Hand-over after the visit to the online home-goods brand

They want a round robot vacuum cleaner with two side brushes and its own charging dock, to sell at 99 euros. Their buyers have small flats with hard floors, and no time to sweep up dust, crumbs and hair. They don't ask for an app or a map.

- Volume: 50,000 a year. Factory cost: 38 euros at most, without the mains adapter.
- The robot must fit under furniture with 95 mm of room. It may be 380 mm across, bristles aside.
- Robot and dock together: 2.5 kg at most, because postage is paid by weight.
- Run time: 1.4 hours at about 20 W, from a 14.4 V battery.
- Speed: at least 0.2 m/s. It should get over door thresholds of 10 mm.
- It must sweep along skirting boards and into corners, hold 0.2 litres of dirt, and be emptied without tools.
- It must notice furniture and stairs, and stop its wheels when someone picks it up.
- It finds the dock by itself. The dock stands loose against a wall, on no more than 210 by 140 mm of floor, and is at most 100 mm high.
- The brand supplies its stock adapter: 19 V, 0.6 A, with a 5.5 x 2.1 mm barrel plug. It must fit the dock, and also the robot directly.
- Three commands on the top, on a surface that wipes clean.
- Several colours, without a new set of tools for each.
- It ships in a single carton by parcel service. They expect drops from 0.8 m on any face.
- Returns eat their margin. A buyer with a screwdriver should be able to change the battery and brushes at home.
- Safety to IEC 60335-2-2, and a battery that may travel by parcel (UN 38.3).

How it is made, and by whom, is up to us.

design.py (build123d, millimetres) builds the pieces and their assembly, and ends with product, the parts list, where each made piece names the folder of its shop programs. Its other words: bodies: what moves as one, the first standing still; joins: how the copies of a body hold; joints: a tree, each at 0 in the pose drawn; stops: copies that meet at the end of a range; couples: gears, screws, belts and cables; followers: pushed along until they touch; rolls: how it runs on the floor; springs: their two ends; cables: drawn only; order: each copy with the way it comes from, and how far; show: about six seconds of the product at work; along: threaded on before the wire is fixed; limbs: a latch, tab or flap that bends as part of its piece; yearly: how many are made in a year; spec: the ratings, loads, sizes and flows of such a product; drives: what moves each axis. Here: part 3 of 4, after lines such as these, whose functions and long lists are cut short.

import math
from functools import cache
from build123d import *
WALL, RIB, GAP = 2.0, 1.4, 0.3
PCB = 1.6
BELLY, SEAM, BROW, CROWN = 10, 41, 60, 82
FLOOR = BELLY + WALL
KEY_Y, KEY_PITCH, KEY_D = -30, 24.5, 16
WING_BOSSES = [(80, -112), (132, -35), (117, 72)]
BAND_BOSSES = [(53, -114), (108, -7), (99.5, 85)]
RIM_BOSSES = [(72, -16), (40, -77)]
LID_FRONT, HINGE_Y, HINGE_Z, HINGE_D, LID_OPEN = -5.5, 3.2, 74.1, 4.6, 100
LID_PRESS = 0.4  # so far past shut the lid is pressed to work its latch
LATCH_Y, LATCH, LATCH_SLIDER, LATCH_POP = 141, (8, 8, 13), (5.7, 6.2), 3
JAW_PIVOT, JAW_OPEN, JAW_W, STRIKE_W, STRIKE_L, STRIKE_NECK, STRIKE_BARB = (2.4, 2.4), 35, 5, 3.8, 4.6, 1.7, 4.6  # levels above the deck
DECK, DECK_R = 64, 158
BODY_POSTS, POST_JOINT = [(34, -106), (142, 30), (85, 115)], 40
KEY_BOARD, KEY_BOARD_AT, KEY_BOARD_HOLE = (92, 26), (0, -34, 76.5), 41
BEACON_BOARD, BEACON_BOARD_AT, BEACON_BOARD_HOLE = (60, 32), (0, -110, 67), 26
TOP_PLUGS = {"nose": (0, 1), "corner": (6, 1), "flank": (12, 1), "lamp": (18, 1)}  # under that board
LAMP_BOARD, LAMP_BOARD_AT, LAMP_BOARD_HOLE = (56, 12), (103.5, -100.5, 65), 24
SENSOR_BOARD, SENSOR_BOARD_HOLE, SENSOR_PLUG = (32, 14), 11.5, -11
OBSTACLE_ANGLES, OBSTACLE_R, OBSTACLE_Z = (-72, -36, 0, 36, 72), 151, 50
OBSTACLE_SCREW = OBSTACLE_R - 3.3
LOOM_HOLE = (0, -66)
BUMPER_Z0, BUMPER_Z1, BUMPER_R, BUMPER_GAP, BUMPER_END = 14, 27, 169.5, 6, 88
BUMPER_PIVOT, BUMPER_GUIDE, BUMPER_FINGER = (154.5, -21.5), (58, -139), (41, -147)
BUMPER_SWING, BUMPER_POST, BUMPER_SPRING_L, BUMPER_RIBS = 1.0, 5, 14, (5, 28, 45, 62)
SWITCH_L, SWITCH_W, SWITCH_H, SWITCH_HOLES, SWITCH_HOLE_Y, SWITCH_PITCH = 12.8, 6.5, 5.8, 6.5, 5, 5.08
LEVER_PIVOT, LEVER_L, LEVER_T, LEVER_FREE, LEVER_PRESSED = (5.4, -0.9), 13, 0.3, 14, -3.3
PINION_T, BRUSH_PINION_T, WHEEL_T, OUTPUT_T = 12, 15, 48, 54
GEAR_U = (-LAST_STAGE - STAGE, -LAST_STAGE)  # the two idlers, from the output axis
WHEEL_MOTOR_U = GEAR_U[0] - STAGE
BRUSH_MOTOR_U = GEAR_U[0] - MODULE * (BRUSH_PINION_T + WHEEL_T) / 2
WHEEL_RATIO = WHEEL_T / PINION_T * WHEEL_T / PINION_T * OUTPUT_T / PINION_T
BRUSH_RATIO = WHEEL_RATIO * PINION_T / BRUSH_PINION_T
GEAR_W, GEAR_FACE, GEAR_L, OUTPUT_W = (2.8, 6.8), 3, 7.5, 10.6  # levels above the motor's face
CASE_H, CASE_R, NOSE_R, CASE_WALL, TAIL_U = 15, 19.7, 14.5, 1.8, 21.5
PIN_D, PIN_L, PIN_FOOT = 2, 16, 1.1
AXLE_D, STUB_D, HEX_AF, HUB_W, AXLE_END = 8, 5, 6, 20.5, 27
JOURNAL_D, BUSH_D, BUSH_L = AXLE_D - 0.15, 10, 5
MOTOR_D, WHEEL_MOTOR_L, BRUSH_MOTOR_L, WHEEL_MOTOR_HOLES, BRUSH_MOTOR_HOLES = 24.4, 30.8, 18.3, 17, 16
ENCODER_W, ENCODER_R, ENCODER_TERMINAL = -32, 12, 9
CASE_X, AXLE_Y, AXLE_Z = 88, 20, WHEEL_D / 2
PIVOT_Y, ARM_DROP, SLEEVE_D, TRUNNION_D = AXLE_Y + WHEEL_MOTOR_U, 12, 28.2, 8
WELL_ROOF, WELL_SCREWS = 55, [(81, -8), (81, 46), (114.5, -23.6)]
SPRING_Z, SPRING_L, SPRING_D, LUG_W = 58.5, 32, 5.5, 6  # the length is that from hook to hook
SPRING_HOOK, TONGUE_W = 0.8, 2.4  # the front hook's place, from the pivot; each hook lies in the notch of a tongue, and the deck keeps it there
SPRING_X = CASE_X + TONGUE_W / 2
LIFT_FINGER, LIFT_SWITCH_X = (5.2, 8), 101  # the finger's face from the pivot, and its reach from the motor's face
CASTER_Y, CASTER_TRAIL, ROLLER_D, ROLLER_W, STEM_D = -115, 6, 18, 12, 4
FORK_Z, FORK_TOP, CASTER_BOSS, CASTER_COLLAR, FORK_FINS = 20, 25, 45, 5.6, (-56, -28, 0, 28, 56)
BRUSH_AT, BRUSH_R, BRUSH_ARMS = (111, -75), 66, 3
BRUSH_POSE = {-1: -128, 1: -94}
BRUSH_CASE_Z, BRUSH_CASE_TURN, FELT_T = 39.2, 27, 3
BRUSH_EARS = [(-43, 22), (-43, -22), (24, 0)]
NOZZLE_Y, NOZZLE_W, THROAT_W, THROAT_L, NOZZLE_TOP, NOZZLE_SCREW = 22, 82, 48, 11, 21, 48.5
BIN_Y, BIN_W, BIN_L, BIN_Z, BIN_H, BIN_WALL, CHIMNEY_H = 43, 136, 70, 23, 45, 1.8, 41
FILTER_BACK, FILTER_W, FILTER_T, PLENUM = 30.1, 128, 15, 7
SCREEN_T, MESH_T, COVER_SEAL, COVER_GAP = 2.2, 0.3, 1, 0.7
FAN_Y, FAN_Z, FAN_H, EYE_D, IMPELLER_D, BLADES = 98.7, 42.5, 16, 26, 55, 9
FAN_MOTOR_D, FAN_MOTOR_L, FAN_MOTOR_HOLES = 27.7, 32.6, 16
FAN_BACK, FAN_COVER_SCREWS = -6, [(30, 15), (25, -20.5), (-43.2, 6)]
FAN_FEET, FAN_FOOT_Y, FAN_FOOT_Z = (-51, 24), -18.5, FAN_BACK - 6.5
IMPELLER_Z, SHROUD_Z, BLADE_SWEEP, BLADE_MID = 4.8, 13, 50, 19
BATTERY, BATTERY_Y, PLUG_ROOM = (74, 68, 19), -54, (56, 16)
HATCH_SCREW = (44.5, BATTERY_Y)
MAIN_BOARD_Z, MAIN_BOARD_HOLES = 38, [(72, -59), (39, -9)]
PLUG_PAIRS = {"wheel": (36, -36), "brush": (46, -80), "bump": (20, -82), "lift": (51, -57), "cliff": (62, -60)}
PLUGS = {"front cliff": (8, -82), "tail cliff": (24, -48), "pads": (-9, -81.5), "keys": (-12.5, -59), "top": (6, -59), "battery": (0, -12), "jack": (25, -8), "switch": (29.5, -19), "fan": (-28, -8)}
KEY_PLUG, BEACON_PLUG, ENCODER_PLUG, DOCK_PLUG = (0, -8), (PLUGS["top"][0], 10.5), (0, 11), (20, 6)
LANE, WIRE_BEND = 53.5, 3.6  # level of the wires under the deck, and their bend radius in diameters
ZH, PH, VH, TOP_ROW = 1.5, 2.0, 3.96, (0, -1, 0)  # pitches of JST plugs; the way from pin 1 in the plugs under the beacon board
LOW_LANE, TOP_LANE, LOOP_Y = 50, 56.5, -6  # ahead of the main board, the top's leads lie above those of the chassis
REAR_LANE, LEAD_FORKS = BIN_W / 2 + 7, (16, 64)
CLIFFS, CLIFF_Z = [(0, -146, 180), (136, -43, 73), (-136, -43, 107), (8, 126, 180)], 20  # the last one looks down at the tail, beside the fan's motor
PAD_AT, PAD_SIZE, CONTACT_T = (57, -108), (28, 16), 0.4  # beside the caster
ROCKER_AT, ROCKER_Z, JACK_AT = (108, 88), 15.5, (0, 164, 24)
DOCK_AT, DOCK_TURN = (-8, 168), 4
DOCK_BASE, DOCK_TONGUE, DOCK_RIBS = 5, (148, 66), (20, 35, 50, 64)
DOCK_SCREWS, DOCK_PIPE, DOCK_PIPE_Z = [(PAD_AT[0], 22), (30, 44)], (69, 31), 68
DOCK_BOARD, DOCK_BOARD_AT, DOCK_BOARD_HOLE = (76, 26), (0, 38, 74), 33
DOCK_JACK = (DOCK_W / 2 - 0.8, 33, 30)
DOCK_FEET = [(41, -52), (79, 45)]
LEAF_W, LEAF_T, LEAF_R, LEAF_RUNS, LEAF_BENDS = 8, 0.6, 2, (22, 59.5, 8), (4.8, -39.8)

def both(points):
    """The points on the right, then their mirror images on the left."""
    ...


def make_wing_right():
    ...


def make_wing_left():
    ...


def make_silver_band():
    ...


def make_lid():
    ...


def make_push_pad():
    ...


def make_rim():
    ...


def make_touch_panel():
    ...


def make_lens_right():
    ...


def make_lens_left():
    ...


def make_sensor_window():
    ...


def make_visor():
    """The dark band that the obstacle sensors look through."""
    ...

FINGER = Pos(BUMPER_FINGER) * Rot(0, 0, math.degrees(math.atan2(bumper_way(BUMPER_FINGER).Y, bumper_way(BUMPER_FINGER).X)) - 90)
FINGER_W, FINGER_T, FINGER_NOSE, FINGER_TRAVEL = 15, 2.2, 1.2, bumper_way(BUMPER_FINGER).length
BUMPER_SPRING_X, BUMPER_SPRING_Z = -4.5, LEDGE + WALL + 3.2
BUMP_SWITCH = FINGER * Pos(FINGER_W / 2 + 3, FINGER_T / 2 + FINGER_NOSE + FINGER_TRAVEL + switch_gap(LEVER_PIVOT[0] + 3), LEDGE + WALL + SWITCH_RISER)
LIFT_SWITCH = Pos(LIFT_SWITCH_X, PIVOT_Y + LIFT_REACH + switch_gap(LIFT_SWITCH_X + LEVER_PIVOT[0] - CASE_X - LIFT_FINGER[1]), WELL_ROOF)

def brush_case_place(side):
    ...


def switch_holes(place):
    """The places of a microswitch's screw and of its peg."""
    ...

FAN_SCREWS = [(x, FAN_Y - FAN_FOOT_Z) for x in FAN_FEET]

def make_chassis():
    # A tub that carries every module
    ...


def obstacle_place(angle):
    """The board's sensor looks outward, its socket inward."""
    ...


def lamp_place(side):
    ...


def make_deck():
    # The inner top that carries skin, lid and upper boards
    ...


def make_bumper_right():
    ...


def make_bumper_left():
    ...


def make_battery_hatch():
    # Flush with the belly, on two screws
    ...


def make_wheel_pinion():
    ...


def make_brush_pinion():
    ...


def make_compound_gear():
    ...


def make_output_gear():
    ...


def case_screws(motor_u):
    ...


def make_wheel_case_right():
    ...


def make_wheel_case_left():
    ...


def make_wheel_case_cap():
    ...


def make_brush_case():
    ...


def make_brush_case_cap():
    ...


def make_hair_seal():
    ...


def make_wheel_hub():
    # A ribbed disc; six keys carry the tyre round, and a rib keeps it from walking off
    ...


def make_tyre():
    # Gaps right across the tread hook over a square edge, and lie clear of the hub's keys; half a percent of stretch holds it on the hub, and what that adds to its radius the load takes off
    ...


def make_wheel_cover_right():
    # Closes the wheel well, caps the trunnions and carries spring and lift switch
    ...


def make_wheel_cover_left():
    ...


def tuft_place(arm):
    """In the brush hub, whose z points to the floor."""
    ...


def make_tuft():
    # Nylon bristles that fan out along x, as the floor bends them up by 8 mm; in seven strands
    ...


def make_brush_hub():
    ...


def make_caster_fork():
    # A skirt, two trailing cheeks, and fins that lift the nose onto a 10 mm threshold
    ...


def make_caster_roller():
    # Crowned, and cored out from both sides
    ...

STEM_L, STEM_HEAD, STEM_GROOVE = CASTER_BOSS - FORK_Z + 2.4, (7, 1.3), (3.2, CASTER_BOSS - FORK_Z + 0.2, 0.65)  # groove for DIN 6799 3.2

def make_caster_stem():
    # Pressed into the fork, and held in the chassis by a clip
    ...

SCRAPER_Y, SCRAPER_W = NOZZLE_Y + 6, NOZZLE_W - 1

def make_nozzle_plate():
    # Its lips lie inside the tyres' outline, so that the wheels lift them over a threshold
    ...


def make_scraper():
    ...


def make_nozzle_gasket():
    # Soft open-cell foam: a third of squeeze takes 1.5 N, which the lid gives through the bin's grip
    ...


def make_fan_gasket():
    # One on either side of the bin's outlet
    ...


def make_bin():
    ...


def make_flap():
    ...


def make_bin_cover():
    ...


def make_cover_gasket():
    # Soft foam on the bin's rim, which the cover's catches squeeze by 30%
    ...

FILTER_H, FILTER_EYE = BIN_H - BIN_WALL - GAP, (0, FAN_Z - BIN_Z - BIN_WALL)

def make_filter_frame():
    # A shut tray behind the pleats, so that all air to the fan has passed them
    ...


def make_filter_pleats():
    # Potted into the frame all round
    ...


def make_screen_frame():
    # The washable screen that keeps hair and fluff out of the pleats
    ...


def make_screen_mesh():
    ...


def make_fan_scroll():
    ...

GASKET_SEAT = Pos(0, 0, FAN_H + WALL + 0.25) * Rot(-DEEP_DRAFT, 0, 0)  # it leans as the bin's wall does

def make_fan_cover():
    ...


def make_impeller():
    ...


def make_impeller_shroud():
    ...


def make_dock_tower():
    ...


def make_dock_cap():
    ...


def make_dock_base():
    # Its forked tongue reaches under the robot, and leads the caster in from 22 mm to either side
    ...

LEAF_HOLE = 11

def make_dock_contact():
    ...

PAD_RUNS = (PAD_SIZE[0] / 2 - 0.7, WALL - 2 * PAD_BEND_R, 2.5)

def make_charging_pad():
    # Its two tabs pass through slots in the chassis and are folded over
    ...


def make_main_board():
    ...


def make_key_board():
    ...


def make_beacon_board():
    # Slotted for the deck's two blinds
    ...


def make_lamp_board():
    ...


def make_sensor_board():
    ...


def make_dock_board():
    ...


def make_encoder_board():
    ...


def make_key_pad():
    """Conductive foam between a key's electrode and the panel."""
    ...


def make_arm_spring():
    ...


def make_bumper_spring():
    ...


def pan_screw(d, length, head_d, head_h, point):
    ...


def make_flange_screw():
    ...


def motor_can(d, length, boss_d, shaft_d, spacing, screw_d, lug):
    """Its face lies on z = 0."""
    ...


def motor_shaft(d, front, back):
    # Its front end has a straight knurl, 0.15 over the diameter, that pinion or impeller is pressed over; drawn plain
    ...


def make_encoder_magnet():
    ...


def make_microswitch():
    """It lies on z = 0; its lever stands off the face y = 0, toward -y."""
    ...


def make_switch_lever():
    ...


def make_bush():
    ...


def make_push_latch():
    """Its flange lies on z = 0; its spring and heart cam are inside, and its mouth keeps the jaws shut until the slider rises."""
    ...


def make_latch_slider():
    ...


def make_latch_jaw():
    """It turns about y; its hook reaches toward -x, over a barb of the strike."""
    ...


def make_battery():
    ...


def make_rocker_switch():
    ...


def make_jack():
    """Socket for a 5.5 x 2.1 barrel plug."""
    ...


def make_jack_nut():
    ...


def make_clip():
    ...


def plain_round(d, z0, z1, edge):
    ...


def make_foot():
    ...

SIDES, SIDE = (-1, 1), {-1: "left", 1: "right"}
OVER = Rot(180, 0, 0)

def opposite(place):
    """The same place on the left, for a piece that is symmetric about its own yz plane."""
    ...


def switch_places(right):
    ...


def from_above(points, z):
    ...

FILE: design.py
def from_below(points, z):
    return [Pos(x, y, z) * OVER for x, y in points]


WHEELS = [Location(Plane((side * CASE_X, AXLE_Y, AXLE_Z), (0, 1, 0), (side, 0, 0))) for side in SIDES]
BRUSH_CASES = [brush_case_place(side) for side in SIDES]
TOOTH = 360 / OUTPUT_T
BRUSHES = [place * Rot(0, 0, TOOTH * round((90 - side * (90 - BRUSH_CASE_TURN) - BRUSH_POSE[side]) / TOOTH)) for side, place in zip(SIDES, BRUSH_CASES)]
TRAINS = WHEELS + BRUSH_CASES
WHEEL_MOTORS = [place * Pos(WHEEL_MOTOR_U, 0, 0) for place in WHEELS]
BRUSH_MOTORS = [place * Pos(BRUSH_MOTOR_U, 0, 0) for place in BRUSH_CASES]
ENCODERS = [place * Pos(0, 0, ENCODER_W) * (OVER if side < 0 else Rot(0, 180, 0)) for side, place in zip(SIDES, WHEEL_MOTORS)]
ARM_SPRINGS = [Pos(side * SPRING_X, PIVOT_Y + SPRING_HOOK, SPRING_Z) * Rot(-90, 0, 0) for side in SIDES]
BUMPER_SPRING = FINGER * Pos(BUMPER_SPRING_X, FINGER_T / 2, BUMPER_SPRING_Z) * Rot(-90, 0, 0)
BUMPER_SPRINGS = [opposite(BUMPER_SPRING), BUMPER_SPRING]
BUMP_SWITCHES, LIFT_SWITCHES = switch_places(BUMP_SWITCH), switch_places(LIFT_SWITCH)
CASTER = Pos(0, CASTER_Y, 0)
ROLLER = CASTER * Pos(0, CASTER_TRAIL, ROLLER_D / 2) * Rot(0, 90, 0)

FAN = Pos(0, FAN_Y, FAN_Z) * Rot(90, 0, 0)
BIN = Pos(0, BIN_Y, BIN_Z)
FILTER = BIN * Pos(0, FILTER_BACK, BIN_WALL) * Rot(90, 0, 0)
SCREEN = FILTER * Pos(0, 0, FILTER_T)
BIN_COVER = BIN * Pos(0, 0, BIN_H + COVER_GAP)
PUSH_LATCH = Pos(0, LATCH_Y, DECK) * Rot(0, 0, 90)
JAWS = [PUSH_LATCH * Rot(0, 0, 90 - 90 * side) * Pos(JAW_PIVOT[0], 0, JAW_PIVOT[1]) for side in SIDES]
CLIFF_BOARDS = [Pos(x, y, CLIFF_Z) * Rot(0, 0, turn) for x, y, turn in CLIFFS]
OBSTACLE_BOARDS = [obstacle_place(angle) for angle in OBSTACLE_ANGLES]
LAMPS = [lamp_place(side) for side in SIDES]
JACK = Pos(JACK_AT) * Rot(-90, 0, 0)
DOCK = Pos(DOCK_AT) * Rot(0, 0, DOCK_TURN)
DOCK_SOCKET = DOCK * Pos(DOCK_JACK) * Rot(0, 90, 0)
DOCK_LEAVES = [DOCK * Pos(side * DOCK_SCREWS[0][0], DOCK_SCREWS[0][1] + LEAF_HOLE, DOCK_BASE - LEAF_T) * Rot(0, 0, -90) for side in SIDES]

# Screws by kind, and by what they hold
SCREWS = {
    "Screw": {
        **{f"{SIDE[side]} wheel": [place * Pos(0, 0, AXLE_END + WALL)] for side, place in zip(SIDES, WHEELS)},
        **{f"{SIDE[side]} brush": [place * Pos(0, 0, AXLE_END + 1.6)] for side, place in zip(SIDES, BRUSH_CASES)},
        "wheel covers": from_above(both(WELL_SCREWS), AXLE_Z + WALL),
        "brush drives": [place * at for place in BRUSH_CASES for at in from_below(BRUSH_EARS, 0)],
        "fan": from_above(FAN_SCREWS, FAN_Z + FAN_FOOT_Y + 2.5),
        "main board": from_above(both(MAIN_BOARD_HOLES), MAIN_BOARD_Z + PCB),
        "skin": from_below(both(WING_BOSSES + BAND_BOSSES + RIM_BOSSES), DECK - WALL),
        "body": from_below(both(BODY_POSTS), POST_JOINT - WALL),
        "hatch": from_below(both([HATCH_SCREW]), FLOOR + 0.7),
        "dock cap": [DOCK * at for at in from_below(both([DOCK_PIPE]), DOCK_PIPE_Z - WALL)],
        "dock base": [DOCK * at for at in from_below(both(DOCK_SCREWS), DOCK_BASE - WALL)],
    },
    "Small screw": {
        **{f"{SIDE[side]} arm": [place * at for at in from_above(case_screws(WHEEL_MOTOR_U) + [(TAIL_U, 0)], CASE_H + WALL)] for side, place in zip(SIDES, WHEELS)},
        **{f"{SIDE[side]} brush drive": [place * at for at in from_above(case_screws(BRUSH_MOTOR_U), CASE_H + WALL)] for side, place in zip(SIDES, BRUSH_CASES)},
        "fan cover": [FAN * at for at in from_above(FAN_COVER_SCREWS, FAN_H + WALL)],
        "cliff sensors": [place * Pos(SENSOR_BOARD_HOLE, 0, PCB) for place in CLIFF_BOARDS],
        "upper boards": [place * Pos(side * x, 0, PCB) for place, x in ((Pos(KEY_BOARD_AT), KEY_BOARD_HOLE), (Pos(BEACON_BOARD_AT), BEACON_BOARD_HOLE), *((lamp, LAMP_BOARD_HOLE) for lamp in LAMPS)) for side in SIDES],
        "nozzle": from_below(both([(NOZZLE_SCREW, NOZZLE_Y)]), BELLY - 1.4),
        "dock board": [DOCK * at for at in from_below(both([(DOCK_BOARD_HOLE, DOCK_BOARD_AT[1])]), DOCK_BOARD_AT[2])],
    },
    "Flange screw": {
        **{f"{SIDE[side]} bumper pivot": from_below([(side * x, y) for x, y in (BUMPER_PIVOT, BUMPER_GUIDE)], BUMPER_Z1 - WALL - GAP) for side in SIDES},
        "obstacle sensors": [Rot(0, 0, angle) * Pos(0, -OBSTACLE_SCREW, OBSTACLE_Z - SENSOR_BOARD[1] / 2) * OVER for angle in OBSTACLE_ANGLES],
    },
    "Switch screw": {name: from_above(both(switch_holes(place)[:1]), place.position.Z + SWITCH_H) for name, place in (("bump switches", BUMP_SWITCH), ("lift switches", LIFT_SWITCH))},
    "Wheel motor screw": {f"{SIDE[side]} wheel motor": [place * Pos(0, k * WHEEL_MOTOR_HOLES / 2, WALL) for k in SIDES] for side, place in zip(SIDES, WHEEL_MOTORS)},
    "Brush motor screw": {f"{SIDE[side]} brush motor": [place * Pos(0, k * BRUSH_MOTOR_HOLES / 2, WALL) for k in SIDES] for side, place in zip(SIDES, BRUSH_MOTORS)},
    "Fan motor screw": {"fan motor": [FAN * Pos(k * FAN_MOTOR_HOLES / 2, 0, WALL) for k in SIDES]},
}


def at_each(places, piece):
    return [place * piece for place in places]


def seats(kind):
    return [place for places in SCREWS[kind].values() for place in places]


if __name__ == "__main__":
    assembly = Compound(children=[
        Location() * make_chassis(),  # Chassis-1
        Location() * make_deck(),  # Deck-1
        Location() * make_visor(),  # Visor-1
        Location() * make_wing_left(),  # Wing left-1
        Location() * make_wing_right(),  # Wing right-1
        Location() * make_lens_left(),  # Lens left-1
        Location() * make_lens_right(),  # Lens right-1
        Location() * make_silver_band(),  # Silver band-1
        Location() * make_sensor_window(),  # Sensor window-1
        Location() * make_rim(),  # Rim-1
        Location() * make_touch_panel(),  # Touch panel-1
        Location() * make_lid(),  # Lid-1
        Location() * make_push_pad(),  # Push pad-1
        PUSH_LATCH * make_push_latch(),  # Push latch-1
        PUSH_LATCH * make_latch_slider(),  # Push latch slider-1
        *at_each(JAWS, make_latch_jaw()),  # Push latch jaw
        Location() * make_bumper_left(),  # Bumper left-1
        Location() * make_bumper_right(),  # Bumper right-1
        *at_each(BUMPER_SPRINGS, make_bumper_spring()),  # Bumper spring
        *at_each(BUMP_SWITCHES + LIFT_SWITCHES, make_microswitch()),  # Microswitch
        *at_each(BUMP_SWITCHES + LIFT_SWITCHES, make_switch_lever()),  # Microswitch lever
        WHEELS[0] * make_wheel_case_left(),  # Wheel case left-1
        WHEELS[1] * make_wheel_case_right(),  # Wheel case right-1
        *at_each(WHEELS, make_wheel_case_cap()),  # Wheel case cap
        *at_each([place * Pos(0, 0, HUB_W - GAP - BUSH_L) for place in WHEELS], make_bush()),  # Axle bush
        *at_each(WHEEL_MOTORS, motor_can(MOTOR_D, WHEEL_MOTOR_L, 6.4, 2, WHEEL_MOTOR_HOLES, 3, ENCODER_TERMINAL)),  # Wheel motor
        *at_each(WHEEL_MOTORS, motor_shaft(2, 7, 6.3 - ENCODER_W)),  # Wheel motor rotor
        *at_each(WHEEL_MOTORS, make_wheel_pinion()),  # Wheel pinion
        *at_each(ENCODERS, make_encoder_board()),  # Encoder board
        *at_each([place * Pos(0, 0, 3.8) for place in ENCODERS], make_encoder_magnet()),  # Encoder magnet
        *at_each([place * Pos(u, 0, w) for place in TRAINS for u, w in zip(GEAR_U, GEAR_W)], make_compound_gear()),  # Compound gear
        *at_each([place * Pos(u, 0, PIN_FOOT) for place in TRAINS for u in GEAR_U], plain_round(PIN_D, 0, PIN_L, 0.2)),  # Gear pin
        *at_each(WHEELS + BRUSHES, make_output_gear()),  # Output gear
        *at_each(WHEELS, make_wheel_hub()),  # Wheel hub
        *at_each(WHEELS, make_tyre()),  # Tyre
        Location() * make_wheel_cover_left(),  # Wheel cover left-1
        Location() * make_wheel_cover_right(),  # Wheel cover right-1
        *at_each(ARM_SPRINGS, make_arm_spring()),  # Arm spring
        *at_each(BRUSH_CASES, make_brush_case()),  # Brush case
        *at_each(BRUSH_CASES, make_brush_case_cap()),  # Brush case cap
        *at_each(BRUSH_MOTORS, motor_can(MOTOR_D, BRUSH_MOTOR_L, 6.4, 2, BRUSH_MOTOR_HOLES, 2, ENCODER_TERMINAL)),  # Brush motor
        *at_each(BRUSH_MOTORS, motor_shaft(2, 7, BRUSH_MOTOR_L - 0.5)),  # Brush motor rotor
        *at_each(BRUSH_MOTORS, make_brush_pinion()),  # Brush pinion
        *at_each([place * Pos(0, 0, CASE_H + WALL) for place in BRUSH_CASES], make_hair_seal()),  # Hair seal
        *at_each(BRUSHES, make_brush_hub()),  # Brush hub
        *at_each([place * tuft_place(arm) for place in BRUSHES for arm in range(BRUSH_ARMS)], make_tuft()),  # Tuft
        CASTER * make_caster_fork(),  # Caster fork-1
        CASTER * Pos(0, 0, FORK_Z) * make_caster_stem(),  # Caster stem-1
        CASTER * Pos(0, 0, FORK_Z + STEM_GROOVE[1]) * make_clip(),  # Caster clip-1
        ROLLER * make_caster_roller(),  # Caster roller-1
        ROLLER * Pos(0, 0, -10) * plain_round(3, 0, 20, 0.3),  # Caster axle-1
        Location() * make_nozzle_plate(),  # Nozzle plate-1
        Pos(0, SCRAPER_Y) * make_scraper(),  # Scraper-1
        Pos(0, NOZZLE_Y, NOZZLE_TOP) * make_nozzle_gasket(),  # Nozzle gasket-1
        BIN * make_bin(),  # Bin-1
        BIN * Pos(0, 0, CHIMNEY_H) * make_flap(),  # Flap-1
        FILTER * make_filter_frame(),  # Filter frame-1
        FILTER * make_filter_pleats(),  # Filter pleats-1
        SCREEN * make_screen_frame(),  # Screen frame-1
        SCREEN * make_screen_mesh(),  # Screen mesh-1
        BIN_COVER * make_bin_cover(),  # Bin cover-1
        BIN_COVER * Pos(0, 0, -COVER_SEAL) * make_cover_gasket(),  # Cover gasket-1
        FAN * make_fan_scroll(),  # Fan scroll-1
        FAN * make_fan_cover(),  # Fan cover-1
        *at_each([FAN * GASKET_SEAT, FILTER * Pos(FILTER_EYE) * OVER], make_fan_gasket()),  # Fan gasket
        FAN * Rot(0, 0, 90) * motor_can(FAN_MOTOR_D, FAN_MOTOR_L, 10, 2.3, FAN_MOTOR_HOLES, 2.5, 10),  # Fan motor-1
        FAN * motor_shaft(2.3, SHROUD_Z - 1, FAN_MOTOR_L - 0.5),  # Fan motor rotor-1
        FAN * make_impeller(),  # Impeller-1
        FAN * make_impeller_shroud(),  # Impeller shroud-1
        Pos(0, BATTERY_Y, FLOOR) * make_battery(),  # Battery-1
        Location() * make_battery_hatch(),  # Battery hatch-1
        Pos(0, 0, MAIN_BOARD_Z) * make_main_board(),  # Main board-1
        Pos(KEY_BOARD_AT) * make_key_board(),  # Key board-1
        *at_each([Pos(k * KEY_PITCH, KEY_Y, KEY_BOARD_AT[2] + PCB) for k in (-1, 0, 1)], make_key_pad()),  # Key pad
        Pos(BEACON_BOARD_AT) * make_beacon_board(),  # Beacon board-1
        *at_each(LAMPS, make_lamp_board()),  # Lamp board
        *at_each(CLIFF_BOARDS + OBSTACLE_BOARDS, make_sensor_board()),  # Sensor board
        Pos(*ROCKER_AT, ROCKER_Z) * OVER * make_rocker_switch(),  # Main switch-1
        *at_each([JACK, DOCK_SOCKET], make_jack()),  # Jack
        *at_each([JACK * Pos(0, 0, -4.5), DOCK_SOCKET * Pos(0, 0, -3.92)], make_jack_nut()),  # Jack nut
        *at_each([Pos(side * PAD_AT[0], PAD_AT[1], BELLY - CONTACT_T) for side in SIDES], make_charging_pad()),  # Charging pad
        DOCK * make_dock_tower(),  # Dock tower-1
        DOCK * make_dock_cap(),  # Dock cap-1
        DOCK * make_dock_base(),  # Dock base-1
        DOCK * Pos(DOCK_BOARD_AT) * make_dock_board(),  # Dock board-1
        *at_each(DOCK_LEAVES, make_dock_contact()),  # Dock contact
        *at_each([DOCK * at for at in from_above(both(DOCK_FEET), DOCK_BASE - WALL)], make_foot()),  # Dock foot
        *at_each(seats("Screw"), pan_screw(2.9, 9.5, 5.5, 2.4, 2.3)),  # Screw
        *at_each(seats("Small screw"), pan_screw(2.2, 6.5, 4.2, 1.8, 1.75)),  # Small screw
        *at_each(seats("Flange screw"), make_flange_screw()),  # Flange screw
        *at_each(seats("Switch screw"), pan_screw(2, 10, 3.6, 1.5, 0.4)),  # Switch screw
        *at_each(seats("Wheel motor screw"), pan_screw(3, 5, 5.6, 2.4, 0.4)),  # Wheel motor screw
        *at_each(seats("Brush motor screw"), pan_screw(2, 4, 4, 1.6, 0.3)),  # Brush motor screw
        *at_each(seats("Fan motor screw"), pan_screw(2.5, 5, 5, 2.1, 0.3)),  # Fan motor screw
    ])


# ---------------------------------------------------------------- the product


def spot(place, *point):
    return [round(v, 3) for v in (place * Pos(*point or (0, 0, 0))).position]


def way(place, *vector):
    return [round(b - a, 4) for a, b in zip(place.position, (place * Pos(*vector or (0, 0, 1))).position)]


def named(piece, *numbers):
    return [f"{piece}-{n}" for n in numbers]


def screws(group):
    """The copies of a group of screws, each with its place."""
    kind = next(kind for kind in SCREWS if group in SCREWS[kind])
    groups = [name for name, places in SCREWS[kind].items() for _ in places]
    return {f"{kind}-{n + 1}": place for n, (name, place) in enumerate(zip(groups, seats(kind))) if name == group}


UP, DOWN = [0, 0, 1], [0, 0, -1]
RUN = 260  # away from the dock


def put(copies, direction=None, travel=100):
    step = {"put": [copies] if isinstance(copies, str) else copies}
    return {**step, "from": direction, "travel": travel} if direction else step


def drive_in(group):
    return put(list(screws(group)), way(next(iter(screws(group).values()))))


def group(name, *steps):
    return {"group": name, "steps": list(steps)}


def made(name, material, finish, **more):
    return {name: {"folder": name.lower().replace(" ", "_"), "material": material, "finish": finish, **more}}


def motor(name, bought, grams, spacing, d, pitch):
    threads = [{"male": False, "d": d, "pitch": pitch, "from": [0, k * spacing / 2, 0], "to": [0, k * spacing / 2, -3.5]} for k in SIDES]
    return {name: {"bought": bought, "material": "steel", "finish": "zinc steel", "grams": grams, "threads": threads},
            f"{name} rotor": {"bought": bought, "material": "steel", "finish": "steel", "grams": 0.6}}


MAGENTA, SILVER, CHARCOAL, BLACK = "#93206f paint", "#cfd4cf paint", "#3a383d plastic", "#19191a plastic"
GLOSS, NATURAL, GREY = "#0c0c0d plastic", "#f0eee4 plastic", "#8c9094 plastic"
MICROSWITCH = "subminiature microswitch 12.8 x 5.8 x 6.5 with 13 mm hinge lever, 30 V 0.1 A"
PUSH_LATCH_UNIT = "push-push latch 8 x 8 x 17 with two jaws, snap-in, 3 N to work, holds 20 N"
pieces = {
    **made("Chassis", "ABS", CHARCOAL), **made("Deck", "ABS", CHARCOAL), **made("Visor", "PC", "#36343c plastic"),
    **made("Wing left", "ABS", MAGENTA), **made("Wing right", "ABS", MAGENTA), **made("Lid", "ABS", MAGENTA),
    **made("Silver band", "ABS", SILVER), **made("Push pad", "ABS", SILVER), **made("Rim", "ABS", "chrome"),
    **made("Lens left", "PC", "#dfe2d4 plastic"), **made("Lens right", "PC", "#dfe2d4 plastic"),
    **made("Sensor window", "PC", GLOSS), **made("Touch panel", "acrylic", GLOSS),
    **made("Bumper left", "ABS", "#232423 plastic"), **made("Bumper right", "ABS", "#232423 plastic"),
    **made("Bumper spring", "stainless steel 304", "stainless steel"), **made("Arm spring", "spring steel", "zinc steel"),
    **made("Wheel case left", "PA6-GF30", BLACK), **made("Wheel case right", "PA6-GF30", BLACK), **made("Wheel case cap", "PA6-GF30", BLACK),
    **made("Wheel cover left", "ABS", BLACK), **made("Wheel cover right", "ABS", BLACK),
    **made("Wheel pinion", "PA6", NATURAL), **made("Brush pinion", "PA6", NATURAL),
    **made("Compound gear", "acetal (POM)", NATURAL), **made("Output gear", "acetal (POM)", NATURAL),
    **made("Wheel hub", "ABS", BLACK), **made("Tyre", "TPE", "#55585b rubber"),
    **made("Brush case", "PA6-GF30", BLACK), **made("Brush case cap", "PA6-GF30", BLACK), **made("Brush hub", "TPE", BLACK), **made("Hair seal", "felt", "grey felt"),
    **made("Caster fork", "PA6", BLACK), **made("Caster roller", "PA6", NATURAL), **made("Caster stem", "cold-heading steel C10C", "zinc steel"),
    **made("Nozzle plate", "ABS", GREY), **made("Scraper", "rubber", "black rubber"),
    **made("Nozzle gasket", "foam", "black foam"), **made("Fan gasket", "foam", "black foam"), **made("Cover gasket", "foam", "black foam"),
    **made("Bin", "PC", "clear"), **made("Bin cover", "ABS", GREY), **made("Flap", "rubber", "grey rubber"), **made("Filter frame", "ABS", GREY), **made("Screen frame", "ABS", GREY),
    **made("Fan scroll", "ABS", BLACK), **made("Fan cover", "ABS", BLACK), **made("Impeller", "ABS", NATURAL), **made("Impeller shroud", "ABS", NATURAL),
    **made("Battery hatch", "ABS", CHARCOAL), **made("Charging pad", "brass C260", "nickel", set=True),
    **made("Dock tower", "ABS", GLOSS), **made("Dock cap", "PC", GLOSS), **made("Dock base", "ABS", BLACK),
    **made("Dock contact", "phosphor bronze", "nickel", flexible=True),
    **{k: v for name in ("Main", "Key", "Beacon", "Lamp", "Sensor", "Encoder", "Dock") for k, v in made(f"{name} board", "FR4", "green").items()},
    # The motors' watts are what they draw at their rated point
    **motor("Wheel motor", "DC motor 370, 12 V 3.4 W, 5400 rpm at 4 mN m, knurled shaft and plain rear shaft", 50, WHEEL_MOTOR_HOLES, 3, 0.5),
    **motor("Brush motor", "DC motor 320, 12 V 1.5 W, 8600 rpm at 1 mN m, knurled shaft", 28, BRUSH_MOTOR_HOLES, 2, 0.4),
    **motor("Fan motor", "DC motor 365, 14.4 V 13 W, 14000 rpm at 6 mN m, knurled shaft", 58, FAN_MOTOR_HOLES, 2.5, 0.45),
    "Battery": {"bought": "lithium-ion pack 4S1P 18650, 14.4 V 3200 mAh, with protection board and thermistor", "finish": "#2d6fc4 plastic", "material": "PVC", "grams": 205},
    "Microswitch": {"bought": MICROSWITCH, "finish": "black plastic", "material": "PBT-GF30", "grams": 0.5},
    "Microswitch lever": {"bought": MICROSWITCH, "finish": "stainless steel", "material": "stainless steel 304", "grams": 0.1},
    "Encoder magnet": {"bought": "six-pole ring magnet 12 x 2 x 2.5, plastic-bonded ferrite", "finish": "dark grey plastic", "material": "PA6", "grams": 1},
    "Tuft": {"bought": "nylon bristle tuft, 0.15 mm filaments, 52 mm", "finish": "#cfdbe6 plastic", "material": "PA6", "grams": 0.5},
    "Filter pleats": {"bought": "pleated electret filter, class E10, 125 x 40 x 8", "finish": "white felt", "material": "felt", "grams": 3},
    "Key pad": {"bought": "conductive foam pad 12 x 4, self-adhesive", "finish": "grey foam", "material": "foam", "grams": 0.1},
    "Screen mesh": {"bought": "nylon filter mesh, 0.25 mm openings, cut to 120 x 39", "finish": "white fabric", "material": "fabric", "grams": 0.3},
    "Axle bush": {"bought": "oil-filled sintered bronze bush 8 x 10 x 5", "finish": "bronze", "material": "sintered bronze", "grams": 1},
    **{name: {"bought": PUSH_LATCH_UNIT, "finish": "black plastic", "material": "acetal (POM)", "grams": grams} for name, grams in (("Push latch", 0.7), ("Push latch slider", 0.3), ("Push latch jaw", 0.02))},
    "Gear pin": {"bought": "ISO2338 2x16"},
    "Caster axle": {"bought": "steel pin 3 x 20, knurled at one end", "finish": "zinc steel", "material": "steel", "grams": 1.1},
    "Caster clip": {"bought": "DIN6799 3.2"}, "Main switch": {"bought": "SWITCH rocker"}, "Jack": {"bought": "JACK 5.5x2.1"}, "Dock foot": {"bought": "FOOT 10x3"},
    "Jack nut": {"bought": "panel nut M8 x 1, 10 across flats", "finish": "nickel", "material": "brass", "grams": 0.6, "threads": [{"male": False, "d": 8, "pitch": 1, "from": [0, 0, 0], "to": [0, 0, 2]}]},
    "Screw": {"bought": "TAPPING 2.9x9.5"}, "Small screw": {"bought": "TAPPING 2.2x6.5"},
    "Flange screw": {"bought": "washer-head tapping screw ST2.9 x 9.5", "finish": "zinc steel", "material": "steel", "grams": 1, "threads": [{"male": True, "d": 2.9, "pitch": -1.3, "from": [0, 0, 0], "to": [0, 0, -9.5]}]},
    "Switch screw": {"bought": "thread-forming screw for plastics 2 x 10, pan head", "finish": "zinc steel", "material": "steel", "grams": 0.25, "threads": [{"male": True, "d": 2, "pitch": -0.9, "from": [0, 0, 0], "to": [0, 0, -10]}]},
    # The motors' screws have a locking patch, which isn't drawn
    "Wheel motor screw": {"bought": "ISO7045 M3x5"}, "Brush motor screw": {"bought": "ISO7045 M2x4"}, "Fan motor screw": {"bought": "ISO7045 M2.5x5"},
}

bodies = {
    "frame": ["Chassis-1"],
    "lid": ["Lid-1", "Push pad-1"],
    "latch": ["Push latch slider-1"], "left jaw": ["Push latch jaw-1"], "right jaw": ["Push latch jaw-2"],
    "bin": ["Bin-1", "Flap-1", "Filter frame-1", "Filter pleats-1", "Fan gasket-2", "Screen frame-1", "Screen mesh-1", "Bin cover-1", "Cover gasket-1"],
    "impeller": ["Fan motor rotor-1", "Impeller-1", "Impeller shroud-1"],
    "caster": ["Caster fork-1", "Caster stem-1", "Caster clip-1", "Caster axle-1"],
    "roller": ["Caster roller-1"],
}
JAWS_OPEN = {"left jaw": JAW_OPEN, "right jaw": JAW_OPEN}
joints = [
    # A push on the oval pad frees the latch: its slider springs up, opens its jaws and lifts the lid's edge for a finger. The next push locks it.
    {"name": "lid", "type": "hinge", "on": "frame", "moves": "lid", "at": [0, HINGE_Y, HINGE_Z], "axis": [1, 0, 0], "range": [-LID_PRESS, LID_OPEN], "after": JAWS_OPEN, "holds_by": ["Push latch jaw-1", "Lid-1"]},
    {"name": "latch", "type": "slide", "on": "frame", "moves": "latch", "at": spot(PUSH_LATCH), "axis": UP, "range": [-1.1, LATCH_POP]},
    *[{"name": name, "type": "hinge", "on": "latch", "moves": name, "at": spot(place), "axis": way(place, 0, 1, 0), "range": [0, JAW_OPEN]} for name, place in zip(JAWS_OPEN, JAWS)],
    {"name": "bin", "type": "slide", "on": "frame", "moves": "bin", "at": spot(BIN), "axis": UP, "range": [0, 60], "after": {**JAWS_OPEN, "lid": LID_OPEN}, "comes_out": True, "holds_by": "hand"},
    {"name": "fan", "type": "hinge", "on": "frame", "moves": "impeller", "at": spot(FAN), "axis": way(FAN)},
    {"name": "caster swivel", "type": "hinge", "on": "frame", "moves": "caster", "at": spot(CASTER, 0, 0, FORK_TOP), "axis": UP},
    {"name": "caster roller", "type": "hinge", "on": "caster", "moves": "roller", "at": spot(ROLLER), "axis": [1, 0, 0]},
]
joins = [
    ["Push pad-1", "Lid-1", "glue"], ["Screen mesh-1", "Screen frame-1", "glue"], ["Cover gasket-1", "Bin cover-1", "glue"],
    ["Sensor window-1", "Silver band-1", "glue"], ["Touch panel-1", "Rim-1", "glue"],
    ["Flap-1", "Bin-1", "glue"], ["Filter pleats-1", "Filter frame-1", "glue"], ["Bin cover-1", "Bin-1", "snap"],
    ["Nozzle gasket-1", "Chassis-1", "glue"], ["Fan gasket-1", "Fan cover-1", "glue"], ["Fan gasket-2", "Filter frame-1", "glue"],
    ["Impeller-1", "Fan motor rotor-1", "press"], ["Impeller shroud-1", "Impeller-1", "weld"],
    ["Caster stem-1", "Caster fork-1", "press"], ["Caster axle-1", "Caster fork-1", "press"], ["Caster clip-1", "Caster stem-1", "snap"],
    ["Scraper-1", "Nozzle plate-1", "glue"],
    ["Push latch-1", "Deck-1", "snap"],
    ["Main switch-1", "Chassis-1", "snap"],  # by its own clips, which aren't drawn
    *[[copy, "Chassis-1", "stake"] for copy in named("Charging pad", 1, 2)],  # folded tabs
    *[[copy, "Key board-1", "glue"] for copy in named("Key pad", 1, 2, 3)],
    *[[copy, "Dock base-1", "glue"] for copy in named("Dock foot", 1, 2, 3, 4)],
]
stops = [{"joint": "lid", "at": at, "between": ["Lid-1", "Deck-1"]} for at in (-LID_PRESS, LID_OPEN)]
drives = [{"joint": "fan", "by": ["Fan motor-1", "Fan motor rotor-1"], "rated": 0.006, "peak": 0.015, "speed": 14000 * 6}]
followers = [{"joint": "latch", "between": ["Push latch slider-1", "Lid-1"], "toward": 1}]
couples, springs, modules = [], [], []


def gear_train(name, number, carrier, place, axis, motor_u, kind, n, teeth, case, cap, cap_screws):
    """Lists one drive's bodies, joints and meshes, and gives the steps that build it."""
    first, second = named("Compound gear", 2 * number - 1, 2 * number)
    pins, output = named("Gear pin", 2 * number - 1, 2 * number), f"Output gear-{number}"
    can, rotor, pinion = f"{kind} motor-{n}", f"{kind} motor rotor-{n}", f"{kind} pinion-{n}"
    bodies.update({name: [output, f"{kind} hub-{n}", *screws(name)], f"{name} gear 2": [second], f"{name} gear 1": [first], f"{name} rotor": [rotor, pinion]})
    bodies[carrier] += [case, cap, can, *pins, *screws(cap_screws), *screws(f"{name} motor")]
    chain = [name, f"{name} gear 2", f"{name} gear 1", f"{name} rotor"]
    for joint, u in zip(chain, (0, GEAR_U[1], GEAR_U[0], motor_u)):
        joints.append({"name": joint, "type": "hinge", "on": carrier, "moves": joint, "at": spot(place, u, 0, CASE_H / 2), "axis": axis})
    meshes = (([second, output], OUTPUT_T / PINION_T), ([first, second], WHEEL_T / PINION_T), ([pinion, first], WHEEL_T / teeth))
    couples.extend({"follows": chain[k + 1], "drive": chain[k], "ratio": -ratio, "between": pair} for k, (pair, ratio) in enumerate(meshes))
    joins.append([pinion, rotor, "press"])
    out, back = way(place), way(place, 0, 0, -1)
    return [put(case), put(pins, out), put([can, rotor], back), drive_in(f"{name} motor"), put(pinion, out), put(first, out), put(second, out), put(output, out), put(cap, out), drive_in(cap_screws)]

for k, side in enumerate(SIDES):
    n, hand = k + 1, SIDE[side]
    arm, wheel, brush, bumper = f"{hand} arm", f"{hand} wheel", f"{hand} brush", f"{hand} bumper"
    case, cover, half = f"Wheel case {hand}-1", f"Wheel cover {hand}-1", f"Bumper {hand}-1"
    outward, inward = [side, 0, 0], [-side, 0, 0]

    # Swing arm and wheel: 72 : 1, 75 rpm, 0.25 m/s. Spring and the arm's own weight press the wheel down with 2.8 N, against 6 N of the robot's weight.
    # Traction adds 0.57 of itself, so the arm stays on its stop up to 5.5 N; the tyre slips at 4.8.
    bodies[arm] = [f"Encoder board-{n}", f"Axle bush-{n}"]
    joints.append({"name": arm, "type": "hinge", "on": "frame", "moves": arm, "at": spot(WHEEL_MOTORS[k]), "axis": [-1, 0, 0], "range": [0, ARM_DROP], "holds_by": "load", "lifted": True})
    steps = gear_train(wheel, n, arm, WHEELS[k], [1, 0, 0], WHEEL_MOTOR_U, "Wheel", n, PINION_T, case, f"Wheel case cap-{n}", arm)
    bodies[wheel].append(f"Tyre-{n}")
    bodies[f"{wheel} rotor"].append(f"Encoder magnet-{n}")
    joins += [[f"Tyre-{n}", f"Wheel hub-{n}", "press"], [f"Axle bush-{n}", f"Wheel case cap-{n}", "press"], [f"Encoder magnet-{n}", f"Wheel motor rotor-{n}", "glue"], [f"Encoder board-{n}", f"Wheel motor-{n}", "solder"]]
    stops += [{"joint": arm, "at": 0, "between": [case, cover]}, {"joint": arm, "at": ARM_DROP, "between": [case, "Chassis-1"]}]
    springs.append({"copy": f"Arm spring-{n}", "from": [arm, spot(ARM_SPRINGS[k])], "to": ["frame", spot(ARM_SPRINGS[k], 0, 0, SPRING_L)]})
    drives.append({"joint": wheel, "by": [f"Wheel motor-{n}", f"Wheel motor rotor-{n}"], "rated": 0.2, "peak": 0.48, "speed": 5400 * 6 / WHEEL_RATIO})
    modules.append(group(f"{wheel} module", *steps, put(f"Axle bush-{n}", outward), put(f"Encoder board-{n}", inward), put(f"Encoder magnet-{n}", inward), put(f"Wheel hub-{n}", outward), put(f"Tyre-{n}", outward), drive_in(wheel)))

    # side brush: 58 : 1, 150 rpm, sweeping inward
    steps = gear_train(brush, n + 2, "frame", BRUSH_CASES[k], [0, 0, -side], BRUSH_MOTOR_U, "Brush", n, BRUSH_PINION_T, f"Brush case-{n}", f"Brush case cap-{n}", f"{brush} drive")
    tufts = named("Tuft", *range(BRUSH_ARMS * k + 1, BRUSH_ARMS * n + 1))
    bodies[brush] += tufts
    joins += [[f"Hair seal-{n}", f"Brush case cap-{n}", "glue"], *[[tuft, f"Brush hub-{n}", "overmould"] for tuft in tufts]]
    drives.append({"joint": brush, "by": [f"Brush motor-{n}", f"Brush motor rotor-{n}"], "rated": 0.04, "peak": 0.15, "speed": round(8600 * 6 / BRUSH_RATIO)})
    modules.append(group(f"{brush} drive", *steps, put(f"Hair seal-{n}", DOWN)))
    modules.append(group(f"{brush} head", put(f"Brush hub-{n}"), *[put(tuft, way(BRUSHES[k] * tuft_place(i), 1, 0, 0)) for i, tuft in enumerate(tufts)]))

    # bumper half, and the switches that it and the arm press
    bodies[bumper] = [half]
    joints.append({"name": bumper, "type": "hinge", "on": "frame", "moves": bumper, "at": [side * BUMPER_PIVOT[0], BUMPER_PIVOT[1], BUMPER_Z1 - 1], "axis": [0, 0, -side], "range": [0, BUMPER_SWING]})
    stops += [{"joint": bumper, "at": at, "between": [half, "Chassis-1"]} for at in (0, BUMPER_SWING)]
    springs.append({"copy": f"Bumper spring-{n}", "from": [bumper, spot(BUMPER_SPRINGS[k])], "to": ["frame", spot(BUMPER_SPRINGS[k], 0, 0, BUMPER_SPRING_L)]})
    for switch, number, place, presser in ((f"{hand} bump switch", n, BUMP_SWITCHES[k], half), (f"{hand} lift switch", n + 2, LIFT_SWITCHES[k], case)):
        bodies[switch] = [f"Microswitch lever-{number}"]
        joints.append({"name": switch, "type": "hinge", "on": "frame", "moves": switch, "at": spot(place, *LEVER_PIVOT, SWITCH_H / 2), "axis": way(place, 0, 0, -1), "range": [0, LEVER_FREE - LEVER_PRESSED + 0.2]})
        followers.append({"joint": switch, "between": [f"Microswitch lever-{number}", presser], "toward": -1})

    joins.append([f"Lens {hand}-1", f"Wing {hand}-1", "glue"])
    modules.append(group(f"{hand} wing", put(f"Wing {hand}-1"), put(f"Lens {hand}-1", DOWN)))


def switch_unit(n):
    return [f"Microswitch-{n}", f"Microswitch lever-{n}"]

order = [
    put("Chassis-1"),
    *modules,
    group("caster", put("Caster fork-1"), put("Caster stem-1", DOWN), put("Caster roller-1", DOWN), put("Caster axle-1", [1, 0, 0])),
    put("@caster", DOWN), {"put": ["Caster clip-1"], "path": [[-6, 0, 0], [0, 0, 60]]},
    put(named("Charging pad", 1, 2), DOWN), put("Main switch-1", DOWN),
    put("Jack-1", [0, 1, 0], 30), {"put": ["Jack nut-1"], "path": [[0, -14, 0], [0, 0, 60]]},
    put("Scraper-1", DOWN), put("Nozzle plate-1", DOWN), drive_in("nozzle"), put("Nozzle gasket-1", UP),
    put(named("Sensor board", 1, 2, 3, 4), UP), drive_in("cliff sensors"),
    put("Bumper left-1", DOWN), drive_in("left bumper pivot"), put("Bumper right-1", DOWN), drive_in("right bumper pivot"),
    put(named("Bumper spring", 1, 2), UP), put(switch_unit(1), UP), put(switch_unit(2), UP), drive_in("bump switches"),
    put("@left wheel module", UP), put("@right wheel module", UP), put(["Wheel cover left-1", "Wheel cover right-1"], UP), drive_in("wheel covers"),
    put(switch_unit(3), UP), put(switch_unit(4), UP), drive_in("lift switches"), put(named("Arm spring", 1, 2), UP),
    put("@left brush drive", UP), put("@right brush drive", UP), drive_in("brush drives"),
    group("fan", put("Fan scroll-1"), put(["Fan motor-1", "Fan motor rotor-1"], way(FAN, 0, 0, -1)), drive_in("fan motor"),
          group("impeller", put("Impeller-1"), put("Impeller shroud-1", way(FAN))), put("@impeller", way(FAN)),
          put("Fan cover-1", way(FAN)), drive_in("fan cover"), put("Fan gasket-1", way(FAN))),
    put("@fan", UP), drive_in("fan"),
    put("Main board-1", UP), drive_in("main board"), put("Visor-1", UP),
    group("lid", put("Lid-1"), put("Push pad-1", UP)),
    group("band", put("Silver band-1"), put("Sensor window-1", DOWN)),
    group("top", put("Deck-1"), put(["Push latch-1", "Push latch slider-1", *named("Push latch jaw", 1, 2)], UP), put(named("Sensor board", 5, 6, 7, 8, 9), DOWN), drive_in("obstacle sensors"),
          put(["Key board-1", "Beacon board-1", *named("Lamp board", 1, 2)], UP), drive_in("upper boards"), put(named("Key pad", 1, 2, 3), UP),
          {**put("@lid", UP), "aside": {f"Push latch jaw-{n}": way(place, 1.5, 0, 0) for n, place in enumerate(JAWS, 1)}},  # the jaws stand open until the strike shuts them
          put("@band", UP), put("@left wing", UP), put("@right wing", UP), put("Rim-1", UP), drive_in("skin"), put("Touch panel-1", UP)),
    group("bin", put("Bin-1"), put("Flap-1", UP), group("filter", put("Filter frame-1"), put("Filter pleats-1", way(FILTER)), put("Fan gasket-2", way(FILTER, 0, 0, -1))), put("@filter", UP),
          group("screen", put("Screen frame-1"), put("Screen mesh-1", way(SCREEN))), put("@screen", UP),
          group("bin cover", put("Bin cover-1"), put("Cover gasket-1", DOWN)), put("@bin cover", UP)),
    put("@bin", UP), put("@top", UP), drive_in("body"),
    put("Battery-1", DOWN), put("Battery hatch-1", DOWN), drive_in("hatch"),
    put("@left brush head", DOWN), drive_in("left brush"), put("@right brush head", DOWN), drive_in("right brush"),
    group("dock", put("Dock tower-1"), put("Jack-2", way(DOCK_SOCKET), 30), {"put": ["Jack nut-2"], "path": [way(DOCK_SOCKET, 0, 0, -11), [0, 0, 70]]},
          group("dock head", put("Dock cap-1"), put("Dock board-1", DOWN), drive_in("dock board")), put("@dock head", UP), drive_in("dock cap"),
          put(named("Dock contact", 1, 2), DOWN), put("Dock base-1", DOWN), drive_in("dock base"), put(named("Dock foot", 1, 2, 3, 4), DOWN)),
    put("@dock", [0, 1, 0]),
]
bodies["dock"] = ["Dock tower-1", "Dock cap-1", "Dock base-1", "Dock board-1", "Jack-2", "Jack nut-2", *named("Dock contact", 1, 2), *named("Dock foot", 1, 2, 3, 4),
                  *screws("dock cap"), *screws("dock base"), *screws("dock board")]
joints.append({"name": "dock", "type": "slide", "on": "frame", "moves": "dock", "at": spot(DOCK), "axis": [0, 1, 0], "range": [0, RUN], "loose": True})


def lead(colours, *corners, d=1.0, row=(1, 0, 0), body="frame", first=None, start=None, twist_in=0, pitches=(None, None)):
    """Wires side by side, in straight runs and bends, that end in a row. first: the body that their start is fast to, if another.

    start: the way the row lies in the first plug, to which it twists along one run; pitches: of the plugs at its start and its end"""
    colours, points, row = colours.split(), [Vector(*corner) for corner in corners], Vector(row)
    runs, half = [(b - a).normalized() for a, b in zip(points, points[1:])], (len(colours) - 1) / 2
    bends = [(Axis((0, 0, 0), after.cross(before)), before.get_angle(after)) for before, after in zip(runs, runs[1:])]
    flat = row
    for axis, angle in reversed(bends):
        flat = flat.rotate(axis, angle)
    twist = flat.get_signed_angle(Vector(start), runs[0]) if start else 0
    stations = [(points[-1], runs[-1], row, 0)]  # point, way, row, and the row's turn in radians a mm
    for n, run in reversed(list(enumerate(runs))):
        turn = twist * (n == twist_in)
        middle, row = [row.rotate(Axis((0, 0, 0), run), turn * share) for share in (0.5, 1)]
        reach = (WIRE_BEND + 1.2 * half * row.cross(bends[n - 1][0].direction).length) * d * math.tan(math.radians(bends[n - 1][1]) / 2) if n else 0
        begin, end = points[n] + run * reach, stations[0][0]
        if abs(turn) > 90:
            stations.insert(0, ((begin + end) / 2, run, middle, -1.5 * math.radians(turn) / (end - begin).length))
        stations.insert(0, (begin, run, row, 0))
        if n:
            row = row.rotate(*bends[n - 1])
            stations.insert(0, (points[n] - runs[n - 1] * reach, runs[n - 1], row, 0))
    gaps = [gap or 1.2 * d for gap in (pitches[0], *[None] * (len(stations) - 2), pitches[1])]
    return [{"d": d, "finish": f"{colour} rubber",
             "through": [[first if first and not n else body, [round(v, 2) for v in point + across * gap * (k - half)], [round(v, 3) for v in (run + run.cross(across) * rate * gap * (k - half)).normalized()]]
                         for n, ((point, run, across, rate), gap) in enumerate(zip(stations, gaps))]}
            for k, colour in enumerate(colours)]


def down_to(plug, side=1, level=LANE, dx=0, dy=0):
    """The last two corners of a lead that ends in a plug of the main board."""
    x, y = {**PLUGS, **PLUG_PAIRS}[plug]
    return (side * (x + dx), y + dy, level), (side * (x + dx), y + dy, MAIN_BOARD_Z + PCB)


def service_loop(plug, level):
    """Down through the deck, back to the bin's bay and forward to the plug: the slack that lets the top be lifted 100 mm while it is plugged in."""
    x, high, low = PLUGS[plug][0], DECK - WALL - 1.5, DECK - WALL - 2.1 - 2 * WIRE_BEND
    return (x, LOOM_HOLE[1], level), (x, LOOM_HOLE[1], high), (x, LOOP_Y, high), (x, LOOP_Y, low), *down_to(plug, level=low)


def wheel_loop(encoder, side):
    """Up from the encoder, past the plug and back into it: slack for the arm's swing, and room for a half twist."""
    (x, y), high, across = PLUG_PAIRS["wheel"], DECK - WALL - WIRE_BEND, 2 * WIRE_BEND + 0.1
    return encoder, (*encoder[:2], high), *[(side * (x - across), y, z) for z in (high, high - across)], *down_to("wheel", side, high - across)


def up_to(plug, level, side=1):
    """The last two corners of a lead that ends in a plug under the beacon board."""
    x, y = side * TOP_PLUGS[plug][0], BEACON_BOARD_AT[1] + TOP_PLUGS[plug][1]
    return (x, y, level), (x, y, BEACON_BOARD_AT[2])


def sensor_lead(place, length, *corners, **more):
    """Supply, ground and signal from pins 1, 2 and 3 of a sensor's plug."""
    return lead("red black yellow", spot(place, SENSOR_PLUG, 0, PCB), spot(place, SENSOR_PLUG, 0, PCB + length), *corners, start=way(place, 0, 1, 0), pitches=(ZH, ZH), **more)


def off_switch(place, pin, length):
    return spot(place, pin * SWITCH_PITCH, SWITCH_W + 3, SWITCH_H / 2), spot(place, pin * SWITCH_PITCH, SWITCH_W + 3 + length, SWITCH_H / 2)


# Supply rails
#   19 V 0.6 A    adapter -> dock jack -> dock board (fuse) -> contacts -> charging pads, or adapter -> jack; both -> MAX1873T charger on the main board.
#                 It runs from this input alone, so it wakes a flat pack and the controller: 0.5 A, then 16.8 V +-0.75%.
#                 The controller ends the charge, which passes the main switch.
#   14.4 V 5 A    battery (protection board, thermistor) -> VH plug (10 A) -> 5 A fuse -> VH plug -> main switch (6 A)
#                 -> a 3 mm track to drivers, lamps and converter; 1.4 A at work, 4.3 A with all motors at their peak
#   3.3 V 0.4 A   AP63203 on the main board -> STM32F030, sensors, encoders, keys and beacon receivers
#   5 V 0.05 A    L78L05 on the dock board -> ATtiny402 and the two beacon diodes
# Loads and inputs, each on its own keyed plug; a lead between two boards joins pin 1 to pin 1, and its wires are listed from pin 1 (the loom's from pin 13)
#   19 V inlets      both jacks and the charging pads; two wires on a three-way PH plug with its middle empty, which no load has
#   wheel motors     a DRV8870 each, pulsed to 12 V and limited to 0.6 A; its shunt tells the controller of a hit; five wires with the Hall encoder's supply and pulse
#   brush motors     an AO3400A each, pulsed to 12 V, 0.5 A at stall; a shunt tells the controller of a jam, and a 0.2 A resettable fuse backs it; two wires
#   fan motor        two AO3400A with a shunt, 0.9 A, 2 A at its soft start; two wires on an XH plug (3 A)
#   bump and lift switches            inputs with pull-ups; two wires each
#   4 cliff and 5 obstacle sensors    analogue inputs, their diodes pulsed by an AO3401A; three wires each
#   lamps            an AO3400A for both; two wires each
#   touch keys       AT42QT1070 by I2C, six wires
#   Obstacle sensors and lamps plug into the beacon board. One loom of 13 wires takes them and its three receivers to the main board.
rear_gap, pad_tab = (REAR_LANE, REAR_LANE + 3.4), PAD_AT[0] - PAD_RUNS[0] + 1.2
jack_tail, battery_lead = JACK_AT[1] - 13, (-22, FLOOR + 3.4)
key_lead, top_lead = spot(Pos(KEY_BOARD_AT), *KEY_PLUG, -0.6), spot(Pos(BEACON_BOARD_AT), *BEACON_PLUG, PCB + 0.6)
cables = [
    # the battery's plug lies under the main board, behind the hatch
    *lead("black white red", (battery_lead[0], BATTERY_Y + BATTERY[1] / 2 - 0.5, battery_lead[1]), (battery_lead[0], PLUGS["battery"][1], battery_lead[1]), (*PLUGS["battery"], battery_lead[1]), (*PLUGS["battery"], MAIN_BOARD_Z), d=1.6, pitches=(None, VH)),
    *lead("black red", (0, jack_tail, JACK_AT[2]), (0, jack_tail - 9, JACK_AT[2]), (55, 130, JACK_AT[2]), (rear_gap[0], 95, LANE + 0.8), (rear_gap[0], PLUGS["jack"][1], LANE + 0.8), *down_to("jack", level=LANE + 0.8), d=1.4, pitches=(None, 2 * PH)),
    *lead("red black green blue white orange", key_lead, (0, key_lead[1] - 7, key_lead[2]), (PLUGS["keys"][0], LOOM_HOLE[1] + 7, key_lead[2]), *service_loop("keys", key_lead[2]), start=(-1, 0, 0), twist_in=6, pitches=(ZH, ZH)),
    *lead("orange brown yellow yellow white grey blue yellow yellow yellow green red black", top_lead, *service_loop("top", top_lead[2]), pitches=(ZH, ZH)),
    *sensor_lead(CLIFF_BOARDS[0], LOW_LANE - CLIFF_Z - PCB, *down_to("front cliff", level=LOW_LANE)),
    # the tail's sensor: up beside the fan's motor, then forward above the leads of jack and switch
    *sensor_lead(CLIFF_BOARDS[3], TOP_LANE + 1 - CLIFF_Z - PCB, *[(sum(rear_gap) / 2, y, TOP_LANE + 1) for y in (100, PLUGS["tail cliff"][1])], *down_to("tail cliff", level=TOP_LANE + 1), row=(0, 1, 0)),
    *sensor_lead(OBSTACLE_BOARDS[2], 16, *up_to("nose", TOP_LANE), row=TOP_ROW, twist_in=1),
]
for k, (side, colour) in enumerate(zip(SIDES, ("black", "red"))):
    apart, lug = 0.9 * side, spot(FAN, 0, 10 * side, -FAN_MOTOR_L - 3)
    blade, leaf = (ROCKER_AT[0] + 3.5 * side, ROCKER_AT[1] - apart), (-side * DOCK_SCREWS[0][0], DOCK_SCREWS[0][1] + 8)
    socket, plug = (DOCK_JACK[0] - 11, DOCK_JACK[1] + 2 * side), (DOCK_PLUG[0], DOCK_BOARD_AT[1] + DOCK_PLUG[1])
    pole = (PLUGS["switch"][0], PLUGS["switch"][1] - 2 * side, MAIN_BOARD_Z + PCB + 0.9)
    encoder = spot(ENCODERS[k], *ENCODER_PLUG, PCB + 0.6)
    cables += [
        # one wire each of the fan, the main switch and the charging pads
        *lead(colour, lug, (-30, lug[1], 50 + 2.5 * side), (apart - rear_gap[0], 100, LANE), (apart - rear_gap[0], PLUGS["fan"][1] + apart, LANE), *down_to("fan", dx=-1.25 * side, dy=apart), d=1.4),
        *lead("red", (*blade, ROCKER_Z + 16.5), (*blade, LANE), (rear_gap[1] + apart, blade[1], LANE), (rear_gap[1] + apart, pole[1], LANE), (58, *pole[1:]), pole, d=1.6),
        *lead(colour, (side * pad_tab, PAD_AT[1], FLOOR + CONTACT_T), (side * pad_tab, PAD_AT[1], JACK_AT[2]), (side * 38, -94, LOW_LANE + 3), *down_to("pads", level=LOW_LANE + 3, dx=side * PH), d=1.4),
        # the modules of this side
        *lead("red orange white black blue", *wheel_loop(encoder, side), row=(0, 1, 0), first=f"{SIDE[side]} arm", start=way(ENCODERS[k], -1, 0, 0), twist_in=1, pitches=(ZH, PH)),
        *sensor_lead(CLIFF_BOARDS[2 - k], 22, (side * 100, PLUG_PAIRS["cliff"][1], LOW_LANE), *down_to("cliff", side, LOW_LANE)),
        # the top's leads, round the front of the brush motor
        *sensor_lead(OBSTACLE_BOARDS[2 + 2 * side], 9, *[(side * x, y, TOP_LANE) for x, y in ((100, -80), (76, -119), (24, -120))], *up_to("flank", TOP_LANE, side), row=TOP_ROW, twist_in=1),
        *sensor_lead(OBSTACLE_BOARDS[2 + side], 11, *[(side * x, y, TOP_LANE) for x, y in ((50, -125), (14, -125))], *up_to("corner", TOP_LANE, side), row=TOP_ROW, twist_in=2),
        *lead("orange brown", spot(LAMPS[k]), *[(side * x, y, TOP_LANE - 2) for x, y in (LAMP_BOARD_AT[:2], (78, -115.5), (32, -115.5))], *up_to("lamp", TOP_LANE - 2, side), row=TOP_ROW, start=way(LAMPS[k], -1, 0, 0), twist_in=1, pitches=(ZH, ZH)),
        # in the dock: from the jack to the board, and from the board to a contact. The robot comes in nose first, so its right pad meets the left contact: both are plus.
        *lead(colour, *[spot(DOCK, *at) for at in ((*socket, DOCK_JACK[2] + 2.5), (*socket, LANE + side), (DOCK_PIPE[0] + 2, 44 + 2 * side, LANE + side), (plug[0] + side * PH, plug[1], LANE + side), (plug[0] + side * PH, plug[1], DOCK_BOARD_AT[2]))], d=1.4, body="dock"),
        *lead(colour, *[spot(DOCK, *at) for at in ((side - plug[0], plug[1], DOCK_BOARD_AT[2]), (side - plug[0], plug[1] - side, LANE), (*leaf, 22), (*leaf, DOCK_BASE))], d=1.4, body="dock"),
    ]
    for pin, wire in ((1, "red"), (-1, "black")):
        bump, lift = off_switch(BUMP_SWITCHES[k], pin, 6), off_switch(LIFT_SWITCHES[k], pin, 5.2 - 0.8 * pin)
        round_it, level = side * (LIFT_SWITCH_X + 13.8 - 0.8 * pin), lift[0][2]
        lugs = BRUSH_CASE_Z + BRUSH_MOTOR_L + 3.2
        cables += [*lead(wire, spot(BRUSH_MOTORS[k], pin * ENCODER_TERMINAL, 0, BRUSH_CASE_Z - lugs), *down_to("brush", side, lugs, pin), d=1.2),
                   *lead("green", *bump, (*bump[1][:2], LOW_LANE), *down_to("bump", side, LOW_LANE, 0.75 * pin)),
                   *lead("blue", *lift, (round_it, lift[1][1], level), (round_it, PLUG_PAIRS["lift"][1] + 0.7 * pin, level), *down_to("lift", side, level, 0.75 * pin, 0.7 * pin))]
